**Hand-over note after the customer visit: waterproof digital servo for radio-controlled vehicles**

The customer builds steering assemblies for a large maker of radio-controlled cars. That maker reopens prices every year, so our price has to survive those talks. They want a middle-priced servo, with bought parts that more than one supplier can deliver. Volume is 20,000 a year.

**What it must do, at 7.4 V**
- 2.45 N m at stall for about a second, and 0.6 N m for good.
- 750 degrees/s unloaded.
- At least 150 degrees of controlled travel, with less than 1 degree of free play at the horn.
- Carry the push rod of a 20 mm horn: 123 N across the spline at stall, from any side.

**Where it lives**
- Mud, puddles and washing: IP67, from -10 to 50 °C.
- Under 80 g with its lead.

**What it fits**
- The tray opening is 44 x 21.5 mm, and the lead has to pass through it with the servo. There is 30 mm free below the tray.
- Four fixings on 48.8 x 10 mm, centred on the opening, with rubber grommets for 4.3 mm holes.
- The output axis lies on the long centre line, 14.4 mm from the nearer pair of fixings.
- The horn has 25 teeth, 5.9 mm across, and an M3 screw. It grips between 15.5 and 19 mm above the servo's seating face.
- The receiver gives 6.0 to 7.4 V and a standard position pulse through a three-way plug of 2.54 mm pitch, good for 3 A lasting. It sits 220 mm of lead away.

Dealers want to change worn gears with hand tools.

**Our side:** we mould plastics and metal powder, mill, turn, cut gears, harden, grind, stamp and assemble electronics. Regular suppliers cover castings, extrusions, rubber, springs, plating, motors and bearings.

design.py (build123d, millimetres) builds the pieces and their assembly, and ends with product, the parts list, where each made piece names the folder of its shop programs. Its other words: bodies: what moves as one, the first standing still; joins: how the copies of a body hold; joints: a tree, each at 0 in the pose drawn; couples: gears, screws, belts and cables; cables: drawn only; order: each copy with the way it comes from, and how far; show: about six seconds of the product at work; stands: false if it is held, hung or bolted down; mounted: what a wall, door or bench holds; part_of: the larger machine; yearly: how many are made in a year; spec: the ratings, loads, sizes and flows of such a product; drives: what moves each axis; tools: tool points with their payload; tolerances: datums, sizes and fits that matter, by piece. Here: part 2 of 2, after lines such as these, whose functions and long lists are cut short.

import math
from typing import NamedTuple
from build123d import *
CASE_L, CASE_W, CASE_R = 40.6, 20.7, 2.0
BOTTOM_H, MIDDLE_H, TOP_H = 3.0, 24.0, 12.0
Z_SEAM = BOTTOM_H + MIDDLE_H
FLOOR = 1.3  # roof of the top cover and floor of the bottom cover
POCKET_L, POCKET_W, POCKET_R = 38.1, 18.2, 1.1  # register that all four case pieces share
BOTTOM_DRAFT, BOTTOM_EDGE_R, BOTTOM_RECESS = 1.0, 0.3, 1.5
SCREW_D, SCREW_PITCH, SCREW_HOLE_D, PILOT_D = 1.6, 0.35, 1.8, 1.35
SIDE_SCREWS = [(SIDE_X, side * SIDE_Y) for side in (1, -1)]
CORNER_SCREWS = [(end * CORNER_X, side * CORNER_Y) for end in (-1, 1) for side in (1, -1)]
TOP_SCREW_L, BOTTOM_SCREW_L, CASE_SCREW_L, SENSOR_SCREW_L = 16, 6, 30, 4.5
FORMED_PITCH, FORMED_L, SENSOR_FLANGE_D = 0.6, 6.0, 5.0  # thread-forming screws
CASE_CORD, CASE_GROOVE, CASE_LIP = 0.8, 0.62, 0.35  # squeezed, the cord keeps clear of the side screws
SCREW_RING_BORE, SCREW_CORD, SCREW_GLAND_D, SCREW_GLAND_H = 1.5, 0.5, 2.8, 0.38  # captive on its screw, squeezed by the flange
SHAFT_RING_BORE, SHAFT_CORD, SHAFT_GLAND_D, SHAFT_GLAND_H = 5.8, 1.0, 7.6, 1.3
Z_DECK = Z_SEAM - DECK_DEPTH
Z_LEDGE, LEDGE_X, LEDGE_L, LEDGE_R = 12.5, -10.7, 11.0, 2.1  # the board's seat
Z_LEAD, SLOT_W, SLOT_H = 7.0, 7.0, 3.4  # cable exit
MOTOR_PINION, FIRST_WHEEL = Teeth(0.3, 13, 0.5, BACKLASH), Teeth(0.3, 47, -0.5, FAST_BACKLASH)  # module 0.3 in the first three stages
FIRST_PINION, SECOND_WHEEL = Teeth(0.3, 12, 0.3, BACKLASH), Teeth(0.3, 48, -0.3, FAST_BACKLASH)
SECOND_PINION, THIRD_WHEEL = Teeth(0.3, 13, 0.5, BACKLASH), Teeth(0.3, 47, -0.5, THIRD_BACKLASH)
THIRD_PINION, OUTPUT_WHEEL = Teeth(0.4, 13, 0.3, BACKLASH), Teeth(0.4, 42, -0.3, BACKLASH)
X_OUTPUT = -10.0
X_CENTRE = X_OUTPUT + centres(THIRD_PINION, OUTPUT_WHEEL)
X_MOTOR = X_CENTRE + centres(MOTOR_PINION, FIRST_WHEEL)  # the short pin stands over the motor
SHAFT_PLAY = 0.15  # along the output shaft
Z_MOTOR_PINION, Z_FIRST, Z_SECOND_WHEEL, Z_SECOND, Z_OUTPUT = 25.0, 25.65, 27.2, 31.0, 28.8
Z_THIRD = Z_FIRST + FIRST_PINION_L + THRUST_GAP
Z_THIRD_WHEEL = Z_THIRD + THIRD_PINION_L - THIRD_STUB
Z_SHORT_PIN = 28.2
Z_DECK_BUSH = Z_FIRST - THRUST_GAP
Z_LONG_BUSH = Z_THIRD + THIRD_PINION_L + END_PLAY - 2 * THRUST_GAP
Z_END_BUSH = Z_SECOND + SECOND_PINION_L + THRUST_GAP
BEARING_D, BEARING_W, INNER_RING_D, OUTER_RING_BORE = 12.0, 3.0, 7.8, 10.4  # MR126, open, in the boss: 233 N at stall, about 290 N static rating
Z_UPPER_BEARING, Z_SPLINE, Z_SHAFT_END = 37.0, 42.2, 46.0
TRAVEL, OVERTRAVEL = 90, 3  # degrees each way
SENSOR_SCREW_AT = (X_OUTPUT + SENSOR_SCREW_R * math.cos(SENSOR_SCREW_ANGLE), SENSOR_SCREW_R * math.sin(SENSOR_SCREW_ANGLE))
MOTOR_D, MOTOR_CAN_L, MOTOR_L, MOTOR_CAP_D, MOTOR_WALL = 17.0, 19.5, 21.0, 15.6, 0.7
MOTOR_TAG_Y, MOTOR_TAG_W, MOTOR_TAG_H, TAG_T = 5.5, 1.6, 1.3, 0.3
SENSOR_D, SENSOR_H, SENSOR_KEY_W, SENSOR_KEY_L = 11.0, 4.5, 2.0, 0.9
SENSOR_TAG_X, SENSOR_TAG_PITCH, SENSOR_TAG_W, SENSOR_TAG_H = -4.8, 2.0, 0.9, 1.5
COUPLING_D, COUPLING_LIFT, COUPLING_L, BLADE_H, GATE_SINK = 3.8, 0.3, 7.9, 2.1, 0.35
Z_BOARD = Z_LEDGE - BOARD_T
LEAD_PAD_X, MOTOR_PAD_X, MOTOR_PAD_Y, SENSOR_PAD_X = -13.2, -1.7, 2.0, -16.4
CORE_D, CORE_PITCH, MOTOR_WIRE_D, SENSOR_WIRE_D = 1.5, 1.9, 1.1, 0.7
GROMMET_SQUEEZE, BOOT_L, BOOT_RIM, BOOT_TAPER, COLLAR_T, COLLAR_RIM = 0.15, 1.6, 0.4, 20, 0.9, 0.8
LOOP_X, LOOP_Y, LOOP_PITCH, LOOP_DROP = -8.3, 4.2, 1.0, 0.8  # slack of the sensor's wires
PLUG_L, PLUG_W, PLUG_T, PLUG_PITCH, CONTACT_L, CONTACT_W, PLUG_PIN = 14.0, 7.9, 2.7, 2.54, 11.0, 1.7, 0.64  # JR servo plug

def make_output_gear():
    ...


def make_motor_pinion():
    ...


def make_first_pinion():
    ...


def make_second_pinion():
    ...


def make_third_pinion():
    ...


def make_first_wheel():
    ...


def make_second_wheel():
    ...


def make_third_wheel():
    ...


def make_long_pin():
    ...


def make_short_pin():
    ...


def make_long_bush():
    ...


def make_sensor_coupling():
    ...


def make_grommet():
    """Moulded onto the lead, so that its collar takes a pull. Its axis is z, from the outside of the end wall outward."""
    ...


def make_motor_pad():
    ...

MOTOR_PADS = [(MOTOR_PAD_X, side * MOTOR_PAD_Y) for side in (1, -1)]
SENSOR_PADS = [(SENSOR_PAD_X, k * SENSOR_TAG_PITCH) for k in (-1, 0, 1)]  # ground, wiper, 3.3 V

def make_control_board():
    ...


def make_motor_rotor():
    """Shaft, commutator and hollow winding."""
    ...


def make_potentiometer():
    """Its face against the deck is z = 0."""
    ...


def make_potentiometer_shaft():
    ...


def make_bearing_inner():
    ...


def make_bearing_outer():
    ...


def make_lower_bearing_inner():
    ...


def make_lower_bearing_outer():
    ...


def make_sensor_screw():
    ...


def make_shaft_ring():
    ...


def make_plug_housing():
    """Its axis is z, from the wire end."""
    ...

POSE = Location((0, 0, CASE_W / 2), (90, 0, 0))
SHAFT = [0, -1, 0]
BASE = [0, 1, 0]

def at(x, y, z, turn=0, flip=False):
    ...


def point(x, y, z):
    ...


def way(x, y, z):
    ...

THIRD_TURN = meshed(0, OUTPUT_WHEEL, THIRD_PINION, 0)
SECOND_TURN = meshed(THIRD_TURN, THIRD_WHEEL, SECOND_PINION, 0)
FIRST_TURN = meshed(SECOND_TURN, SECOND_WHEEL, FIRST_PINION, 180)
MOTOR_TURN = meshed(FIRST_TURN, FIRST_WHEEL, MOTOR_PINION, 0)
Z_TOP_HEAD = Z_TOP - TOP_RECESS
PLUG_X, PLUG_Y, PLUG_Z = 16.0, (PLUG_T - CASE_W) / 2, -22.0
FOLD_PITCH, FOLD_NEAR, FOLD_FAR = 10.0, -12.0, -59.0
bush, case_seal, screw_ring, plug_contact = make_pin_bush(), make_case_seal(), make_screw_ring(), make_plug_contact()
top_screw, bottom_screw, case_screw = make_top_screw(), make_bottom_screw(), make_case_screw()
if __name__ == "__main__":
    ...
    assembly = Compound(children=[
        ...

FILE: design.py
        at(X_MOTOR, 0, Z_DECK) * make_motor_rotor(),  # Motor rotor-1
        at(X_MOTOR, 0, FLOOR) * make_motor_pad(),  # Motor pad-1
        at(X_MOTOR, 0, Z_MOTOR_PINION, MOTOR_TURN) * make_motor_pinion(),  # Motor pinion-1
        at(X_CENTRE, 0, Z_FIRST, FIRST_TURN) * make_first_wheel(),  # First wheel-1
        at(X_CENTRE, 0, Z_FIRST, FIRST_TURN) * make_first_pinion(),  # First pinion-1
        at(X_MOTOR, 0, Z_SECOND_WHEEL, SECOND_TURN) * make_second_wheel(),  # Second wheel-1
        at(X_MOTOR, 0, Z_SECOND, SECOND_TURN) * make_second_pinion(),  # Second pinion-1
        at(X_CENTRE, 0, Z_THIRD_WHEEL, THIRD_TURN) * make_third_wheel(),  # Third wheel-1
        at(X_CENTRE, 0, Z_THIRD, THIRD_TURN) * make_third_pinion(),  # Third pinion-1
        at(X_OUTPUT, 0, Z_OUTPUT) * make_output_gear(),  # Output gear-1
        at(X_CENTRE, 0, Z_DECK) * make_long_pin(),  # Long gear pin-1
        at(X_MOTOR, 0, Z_SHORT_PIN) * make_short_pin(),  # Short gear pin-1
        at(X_CENTRE, 0, Z_DECK_BUSH, flip=True) * bush,  # Pin bush-1
        at(X_MOTOR, 0, Z_END_BUSH) * bush,  # Pin bush-2
        at(X_CENTRE, 0, Z_LONG_BUSH) * make_long_bush(),  # Long bush-1
        at(X_OUTPUT, 0, Z_OUTPUT) * make_lower_bearing_inner(),  # Lower bearing inner ring-1
        at(X_OUTPUT, 0, Z_OUTPUT) * make_lower_bearing_outer(),  # Lower bearing outer ring-1
        at(X_OUTPUT, 0, Z_UPPER_BEARING) * make_bearing_inner(),  # Bearing inner ring-1
        at(X_OUTPUT, 0, Z_UPPER_BEARING) * make_bearing_outer(),  # Bearing outer ring-1
        at(X_OUTPUT, 0, Z_DECK) * make_potentiometer(),  # Potentiometer-1
        at(X_OUTPUT, 0, Z_DECK) * make_potentiometer_shaft(),  # Potentiometer shaft-1
        at(X_OUTPUT, 0, Z_DECK + COUPLING_LIFT) * make_sensor_coupling(),  # Sensor coupling-1
        at(*SENSOR_SCREW_AT, Z_DECK - SENSOR_H, flip=True) * make_sensor_screw(),  # Sensor screw-1
        at(0, 0, Z_BOARD) * make_control_board(),  # Control board-1
        POSE * Location(Plane((-CASE_L / 2, 0, Z_LEAD), x_dir=(0, 1, 0), z_dir=(-1, 0, 0))) * make_grommet(),  # Grommet-1
        at(X_OUTPUT, 0, Z_UPPER_BEARING + BEARING_W + (SHAFT_PLAY + SHAFT_GLAND_H) / 2) * make_shaft_ring(),  # Shaft O-ring-1
        *[at(0, 0, z) * case_seal for z in (Z_SEAM - CASE_GROOVE / 2, BOTTOM_H + CASE_GROOVE / 2)],  # Case seal
        *[at(x, y, Z_TOP_HEAD - SCREW_GLAND_H / 2) * screw_ring for x, y in SIDE_SCREWS],  # Screw O-ring
        *[at(x, y, BOTTOM_RECESS + SCREW_GLAND_H / 2) * screw_ring for x, y in CORNER_SCREWS + SIDE_SCREWS],  # Screw O-ring
        *[at(x, y, Z_TOP_HEAD) * top_screw for x, y in SIDE_SCREWS],  # Top screw
        *[at(x, y, BOTTOM_RECESS, flip=True) * case_screw for x, y in CORNER_SCREWS],  # Case screw
        *[at(x, y, BOTTOM_RECESS, flip=True) * bottom_screw for x, y in SIDE_SCREWS],  # Bottom screw
        at(PLUG_X, PLUG_Y, PLUG_Z) * make_plug_housing(),  # Plug housing-1
        *[at(PLUG_X + k * PLUG_PITCH, PLUG_Y, PLUG_Z + PLUG_L - 1 - CONTACT_L) * plug_contact for k in (-1, 0, 1)],  # Plug contact
    ])


def copies(name, first, last):
    return [f"{name}-{k}" for k in range(first, last + 1)]


def screw_thread(length, pitch, threaded):
    return [{"male": True, "d": SCREW_D, "pitch": pitch, "from": [0, 0, threaded - length], "to": [0, 0, -length]}]


def hinge(name, x, z):
    return {"name": name, "type": "hinge", "on": "case", "moves": name, "at": point(x, 0, z), "axis": SHAFT}


def lead_core(k):
    bend, out, low = 3 * CORE_D, -CASE_L / 2 - BOOT_L, (3 * CORE_D - CASE_W) / 2 + k * CORE_D
    back, forth, left, right = (0, 0, -1), (0, 0, 1), (-1, 0, 0), (1, 0, 0)
    course = [((LEAD_PAD_X, k * PLUG_PITCH, Z_BOARD), back), ((LEAD_PAD_X - bend, k * CORE_PITCH, Z_LEAD), left), ((out, k * CORE_PITCH, Z_LEAD), left),
              ((out - bend, k * CORE_PITCH, Z_LEAD - bend), back), ((out - bend / 2, k * CORE_D - 1, -3), (0.7, -0.2, -0.7)), ((PLUG_X - 3 * FOLD_PITCH, low, PLUG_Z), back)]
    for fold, (z, heading, returning) in enumerate([(FOLD_FAR, back, forth), (FOLD_NEAR, forth, back), (FOLD_FAR, back, forth)]):
        x = PLUG_X + (fold - 3) * FOLD_PITCH
        course += [((x, low, z), heading), ((x + FOLD_PITCH / 2, low, z + heading[2] * FOLD_PITCH / 2), right), ((x + FOLD_PITCH, low, z), returning)]
    course += [((PLUG_X + k * PLUG_PITCH, PLUG_Y, z), forth) for z in (PLUG_Z - 4, PLUG_Z + PLUG_L - 1 - CONTACT_L)]
    return [["case", point(*place), way(*heading)] for place, heading in course]


def motor_wire(x, y):
    z, tag_y = Z_DECK - MOTOR_L - MOTOR_TAG_H + MOTOR_WIRE_D / 2 - 0.15, math.copysign(MOTOR_TAG_Y, y)
    course = [((X_MOTOR - TAG_T / 2, tag_y, z), (-1, 0, 0)), ((x + 4, (y + tag_y) / 2, z), (-1, -math.copysign(0.3, y), 0)), ((x, y, z + 4.5), (0, 0, 1)), ((x, y, Z_BOARD), (0, 0, 1))]
    return [["case", point(*place), way(*heading)] for place, heading in course]


def sensor_wire(x, y):
    """From its tag, in a loop beside the capacitor, to its pad: long enough to be soldered with the board outside the case."""
    bend, lane = 3 * SENSOR_WIRE_D, LOOP_Y + LOOP_PITCH * y / SENSOR_TAG_PITCH
    high = Z_DECK - SENSOR_H - LOOP_DROP
    low, left, right, down = high - 2 * bend, (-1, 0, 0), (1, 0, 0), (0, 0, -1)
    course = [((X_OUTPUT + SENSOR_TAG_X + TAG_T / 2, y, high), right), ((LOOP_X, lane, high), right), ((LOOP_X + bend, lane, high - bend), down),
              ((LOOP_X, lane, low), left), ((x + bend, y, low), left), ((x, y, Z_LEDGE), down)]
    return [["case", point(*place), way(*heading)] for place, heading in course]


def sealed_screws(name, count, first_ring, side, travel):
    """Steps of assembly: each screw takes its ring first, and carries it into the gland."""
    steps = []
    for k, screw in enumerate(copies(name, 1, count)):
        ring = {"put": [f"Screw O-ring-{first_ring + k}"], "from": [-v for v in side], "travel": travel}
        steps += [{"group": f"{screw} with ring", "steps": [{"put": [screw]}, ring]}, {"put": [f"@{screw} with ring"], "from": side, "travel": travel}]
    return steps


HOUSING = {"material": "PA6-GF30", "finish": "#14151a plastic"}
PINION = {"material": "case-hardening steel 16MnCr5", "finish": "blackened steel"}
WHEEL = {"material": "alloy steel 42CrMo4", "finish": "blackened steel"}
PIN = {"material": "bearing steel 100Cr6", "finish": "ground steel"}
BRASS = {"material": "brass C360", "finish": "brass"}
NITRILE = {"material": "rubber NBR", "finish": "black rubber"}
MOTOR = "coreless DC motor 17 x 21, shaft 2, 7.4 V 1.5 A, 21300 rpm, stall torque 0.024 N m"
SENSOR = "servo potentiometer 11 mm, 5k linear, 220 degrees, D shaft 2"
BEARING = "ball bearing MR126, open, 6 x 12 x 3, radial play MC5"
LOWER_BEARING = "ball bearing 686, open, 6 x 13 x 3.5, radial play MC5"
PLUG = "JR servo plug, 3 crimp contacts at 2.54 mm"

product = {
    "name": "Waterproof coreless digital RC servo",
    "yearly": 20000,
    "pieces": {
        "Middle case": {"folder": "middle_case", "material": "aluminium 6063-T6", "finish": "#4f58b4 anodised aluminium"},
        "Top cover": {"folder": "top_cover", **HOUSING},
        "Bottom cover": {"folder": "bottom_cover", **HOUSING},
        "Gear deck": {"folder": "gear_deck", **HOUSING},
        "Label": {"folder": "label", "material": "PET", "finish": "#050505 plastic"},
        "Motor pinion": {"folder": "motor_pinion", **BRASS},
        "First wheel": {"folder": "first_wheel", **WHEEL},
        "First pinion": {"folder": "first_pinion", **PINION},
        "Second wheel": {"folder": "second_wheel", **WHEEL},
        "Second pinion": {"folder": "second_pinion", **PINION},
        "Third wheel": {"folder": "third_wheel", **WHEEL},
        "Third pinion": {"folder": "third_pinion", **PINION},
        "Output gear": {"folder": "output_gear", "material": "stainless steel 420", "finish": "stainless steel"},
        "Long gear pin": {"folder": "long_gear_pin", **PIN},
        "Short gear pin": {"folder": "short_gear_pin", **PIN},
        "Pin bush": {"folder": "pin_bush", **BRASS},
        "Long bush": {"folder": "long_bush", **BRASS},
        "Sensor coupling": {"folder": "sensor_coupling", "material": "acetal (POM)", "finish": "white plastic"},
        "Control board": {"folder": "control_board", "material": "FR4", "finish": "green"},
        "Grommet": {"folder": "grommet", "material": "TPU", "finish": "black rubber"},
        "Case seal": {"folder": "case_seal", **NITRILE},
        "Motor pad": {"folder": "motor_pad", "material": "silicone", "finish": "grey rubber"},
        "Motor stator": {"bought": MOTOR, "material": "steel, nickel plated", "finish": "nickel", "grams": 17.5},
        "Motor rotor": {"bought": MOTOR, "material": "copper", "finish": "copper", "grams": 3.5},
        "Potentiometer": {"bought": SENSOR, "material": "PBT-GF30", "finish": "#1f6b4a plastic", "grams": 1.1},
        "Potentiometer shaft": {"bought": SENSOR, "material": "brass", "finish": "brass", "grams": 0.2},
        "Bearing inner ring": {"bought": BEARING, "material": "bearing steel", "finish": "steel", "grams": 0.35},
        "Bearing outer ring": {"bought": BEARING, "material": "bearing steel", "finish": "steel", "grams": 0.9},
        "Lower bearing inner ring": {"bought": LOWER_BEARING, "material": "bearing steel", "finish": "steel", "grams": 0.55},
        "Lower bearing outer ring": {"bought": LOWER_BEARING, "material": "bearing steel", "finish": "steel", "grams": 1.35},
        "Shaft O-ring": {"bought": "ORING 5.8x1", **NITRILE},
        "Screw O-ring": {"bought": "ORING 1.5x0.5", **NITRILE},
        "Top screw": {"bought": "flanged socket screw M1.6 x 16, black, thread lock", "material": "stainless steel", "finish": "blackened steel", "grams": 0.28,
                      "threads": screw_thread(TOP_SCREW_L, SCREW_PITCH, TOP_SCREW_L)},
        "Bottom screw": {"bought": "flanged socket screw M1.6 x 6, black, thread lock", "material": "stainless steel", "finish": "blackened steel", "grams": 0.15,
                         "threads": screw_thread(BOTTOM_SCREW_L, SCREW_PITCH, BOTTOM_SCREW_L)},
        "Case screw": {"bought": "thread-forming screw for plastics 1.6 x 30, flange head", "material": "stainless steel", "finish": "blackened steel", "grams": 0.45,
                       "threads": screw_thread(CASE_SCREW_L, -FORMED_PITCH, FORMED_L)},
        "Sensor screw": {"bought": "thread-forming screw for plastics 1.6 x 4.5, wide flange head", "material": "steel", "finish": "zinc steel", "grams": 0.15,
                         "threads": screw_thread(SENSOR_SCREW_L, -FORMED_PITCH, SENSOR_SCREW_L)},
        "Plug housing": {"bought": PLUG, "material": "PA6", "finish": "black plastic", "grams": 0.2},
        "Plug contact": {"bought": PLUG, "material": "brass", "finish": "gold", "grams": 0.08},
    },
    "bodies": {
        "case": ["Middle case-1"],
        "output": ["Output gear-1", "Lower bearing outer ring-1", "Bearing inner ring-1", "Sensor coupling-1", "Potentiometer shaft-1"],
        "third gear": ["Third wheel-1", "Third pinion-1"],
        "second gear": ["Second wheel-1", "Second pinion-1"],
        "first gear": ["First wheel-1", "First pinion-1"],
        "rotor": ["Motor rotor-1", "Motor pinion-1"],
    },
    "joins": [
        ["Motor stator-1", "Middle case-1", "glue"],  # retaining compound
        ["Control board-1", "Middle case-1", "glue"],  # a bead of silicone on each ledge; the posts of the bottom cover stand under it
        ["Label-1", "Top cover-1", "glue"],  # self-adhesive
        ["Grommet-1", "Middle case-1", "press"],  # squeezed in its slot, between its collar and its boot
        ["Motor pinion-1", "Motor rotor-1", "press"],
        ["First pinion-1", "First wheel-1", "press"],
        ["Second pinion-1", "Second wheel-1", "press"],
        ["Third pinion-1", "Third wheel-1", "press"],
        ["Pin bush-1", "Gear deck-1", "press"],
        ["Pin bush-2", "Top cover-1", "press"],
        ["Long bush-1", "Top cover-1", "press"],
        ["Short gear pin-1", "Gear deck-1", "press"],
        ["Lower bearing outer ring-1", "Output gear-1", "press"],
        ["Bearing inner ring-1", "Output gear-1", "press"],
        ["Potentiometer shaft-1", "Sensor coupling-1", "press"],  # its other end, a split blade, springs into the output gear's slot with no join
    ],
    "joints": [
        {**hinge("output", X_OUTPUT, Z_UPPER_BEARING), "range": [-TRAVEL, TRAVEL]},  # the controller's travel; the stop finger meets its lugs just past each end
        hinge("third gear", X_CENTRE, Z_THIRD),
        hinge("second gear", X_MOTOR, Z_SECOND),
        hinge("first gear", X_CENTRE, Z_FIRST),
        hinge("rotor", X_MOTOR, Z_DECK),
    ],
    "couples": [
        {"follows": "third gear", "drive": "output", "ratio": -OUTPUT_WHEEL.count / THIRD_PINION.count, "between": ["Third pinion-1", "Output gear-1"]},
        {"follows": "second gear", "drive": "third gear", "ratio": -THIRD_WHEEL.count / SECOND_PINION.count, "between": ["Second pinion-1", "Third wheel-1"]},
        {"follows": "first gear", "drive": "second gear", "ratio": -SECOND_WHEEL.count / FIRST_PINION.count, "between": ["First pinion-1", "Second wheel-1"]},
        {"follows": "rotor", "drive": "first gear", "ratio": -FIRST_WHEEL.count / MOTOR_PINION.count, "between": ["Motor pinion-1", "First wheel-1"]},
    ],
    "drives": [{"joint": "output", "by": ["Motor stator-1", "Motor rotor-1"], "rated": 0.6, "peak": 2.45, "speed": 750, "brake": False}],
    "tools": [{"on": "Output gear-1", "at": point(X_OUTPUT, 0, Z_SHAFT_END), "payload_kg": 3}],
    # Rails: VBAT, 6.0 to 7.4 V, from the receiver by the red and brown cores to J1, laid out for the winding's 7.4 A; +3V3, 10 mA, from U2.
    # Motor: bridge Q1 to Q4, by two wires from J2. U1 reads its current at the shunt R10 and holds it to 6 A (2.45 N m) for one second,
    # then to the motor's lasting 1.5 A, half of what the plug bears.
    # Potentiometer: +3V3, ground and the converter of U1, by three wires from J3. U1 stops the bridge if the wiper reads open or out of range.
    # Command pulse: the orange core to J1 and a timer of U1. There is no brake, fan or stop button.
    "cables": [
        *[{"d": CORE_D, "finish": f"{colour} plastic", "through": lead_core(k)} for k, colour in ((-1, "brown"), (0, "red"), (1, "orange"))],
        *[{"d": MOTOR_WIRE_D, "finish": f"{colour} plastic", "through": motor_wire(*pad)} for pad, colour in zip(MOTOR_PADS, ("red", "black"))],
        *[{"d": SENSOR_WIRE_D, "finish": f"{colour} plastic", "through": sensor_wire(*pad)} for pad, colour in zip(SENSOR_PADS, ("black", "white", "red"))],
    ],
    # Teeth and seals are greased as they go in. All wires are soldered before the board is seated, and the grommet hangs under it. The lead's
    # crimped contacts go out through the slot and then draw the grommet home; they are latched into the plug's housing last.
    "order": [
        {"put": ["Middle case-1"]},
        {"group": "deck", "steps": [
            {"put": ["Gear deck-1"]},
            {"put": ["Pin bush-1"], "from": SHAFT, "travel": 10},
            {"put": ["Short gear pin-1"], "from": SHAFT, "travel": 8},
            {"group": "sensor", "steps": [
                {"put": ["Potentiometer-1", "Potentiometer shaft-1"]},
                {"put": ["Sensor coupling-1"], "from": SHAFT, "travel": 10}]},
            {"put": ["@sensor"], "from": BASE, "travel": 18},
            {"put": ["Sensor screw-1"], "from": BASE, "travel": 8}]},
        {"put": ["@deck"], "from": SHAFT, "travel": 14},
        {"group": "first gear", "steps": [{"put": ["First wheel-1"]}, {"put": ["First pinion-1"], "from": SHAFT, "travel": 5}]},
        {"put": ["Long gear pin-1"], "from": SHAFT, "travel": 18},
        {"put": ["@first gear"], "from": SHAFT, "travel": 16},
        {"group": "second gear", "steps": [{"put": ["Second wheel-1"]}, {"put": ["Second pinion-1"], "from": SHAFT, "travel": 6}]},
        {"put": ["@second gear"], "from": SHAFT, "travel": 14},
        {"group": "last stage", "steps": [  # both bearings are pressed on the bench; the third wheel then slips under the upper one
            {"put": ["Output gear-1"]},
            {"put": ["Bearing inner ring-1", "Bearing outer ring-1"], "from": SHAFT, "travel": 12},
            {"put": ["Lower bearing inner ring-1", "Lower bearing outer ring-1"], "from": BASE, "travel": 6},
            {"group": "third gear", "steps": [{"put": ["Third pinion-1"]}, {"put": ["Third wheel-1"], "from": SHAFT, "travel": 5}]},
            {"put": ["@third gear"], "from": [1, 0, 0], "travel": 8}]},
        {"put": ["@last stage"], "from": SHAFT, "travel": 14},
        {"put": ["Shaft O-ring-1"], "from": SHAFT, "travel": 8},
        {"put": ["Case seal-1"], "from": SHAFT, "travel": 24},
        {"group": "top cover", "steps": [{"put": ["Top cover-1"]}, {"put": ["Long bush-1", "Pin bush-2"], "from": BASE, "travel": 14}]},
        {"put": ["@top cover"], "from": SHAFT, "travel": 24},
        *sealed_screws("Top screw", 2, 1, SHAFT, 26),
        {"group": "motor", "steps": [
            {"put": ["Motor stator-1", "Motor rotor-1"]},
            {"put": ["Motor pinion-1"], "from": SHAFT, "travel": 6}]},
        {"put": ["@motor"], "from": BASE, "travel": 30},
        {"put": ["Control board-1"], "from": BASE, "travel": 16},
        {"put": ["Grommet-1"], "path": [way(6, 0, 0), way(0, 0, -10)]},
        {"put": ["Case seal-2"], "from": BASE, "travel": 6},
        {"group": "bottom cover", "steps": [{"put": ["Bottom cover-1"]}, {"put": ["Motor pad-1"], "from": SHAFT, "travel": 6}]},
        {"put": ["@bottom cover"], "from": BASE, "travel": 14},
        *sealed_screws("Case screw", 4, 3, BASE, 36),
        *sealed_screws("Bottom screw", 2, 7, BASE, 12),
        {"put": ["Label-1"], "from": SHAFT, "travel": 10},
        {"put": ["Plug housing-1", *copies("Plug contact", 1, 3)], "from": [0, 0, 1], "travel": 25},
    ],
    "show": [
        {"move": {"output": 65}, "seconds": 1.0},
        {"move": {"output": -65}, "seconds": 1.4},
        {"move": {"output": TRAVEL}, "seconds": 1.3},
        {"move": {"output": -TRAVEL}, "seconds": 1.5},
        {"move": {"output": 0}, "seconds": 0.8},
    ],
    "tolerances": {
        "Middle case": {"general": "ISO 2768-fH", "datums": [[0, CASE_W / 2 - CASE_LIP / 2, MIDDLE_H], [X_MOTOR, 0, MIDDLE_H / 2]],
                        "features": [{"at": [0, POCKET_W / 2 + CASE_CORD / 2, z], "place": 0.02} for z in (CASE_GROOVE, MIDDLE_H - CASE_GROOVE)]},
    },
    "stands": False,
    "mounted": ["Top cover-1"],
    "part_of": "radio-controlled vehicle",
    "spec": {"grams": 71, "volts": 7.4, "ip": 67, "celsius": [-10, 50], "loads": [
        {"joint": "output", "newton_metres": 2.45},
        {"on": "Output gear-1", "newtons": 123, "way": [0, 0, -1], "at": point(X_OUTPUT, 0, (Z_SPLINE + Z_SHAFT_END) / 2)}]},  # the push rod of a 20 mm horn at stall, taken at the spline
}
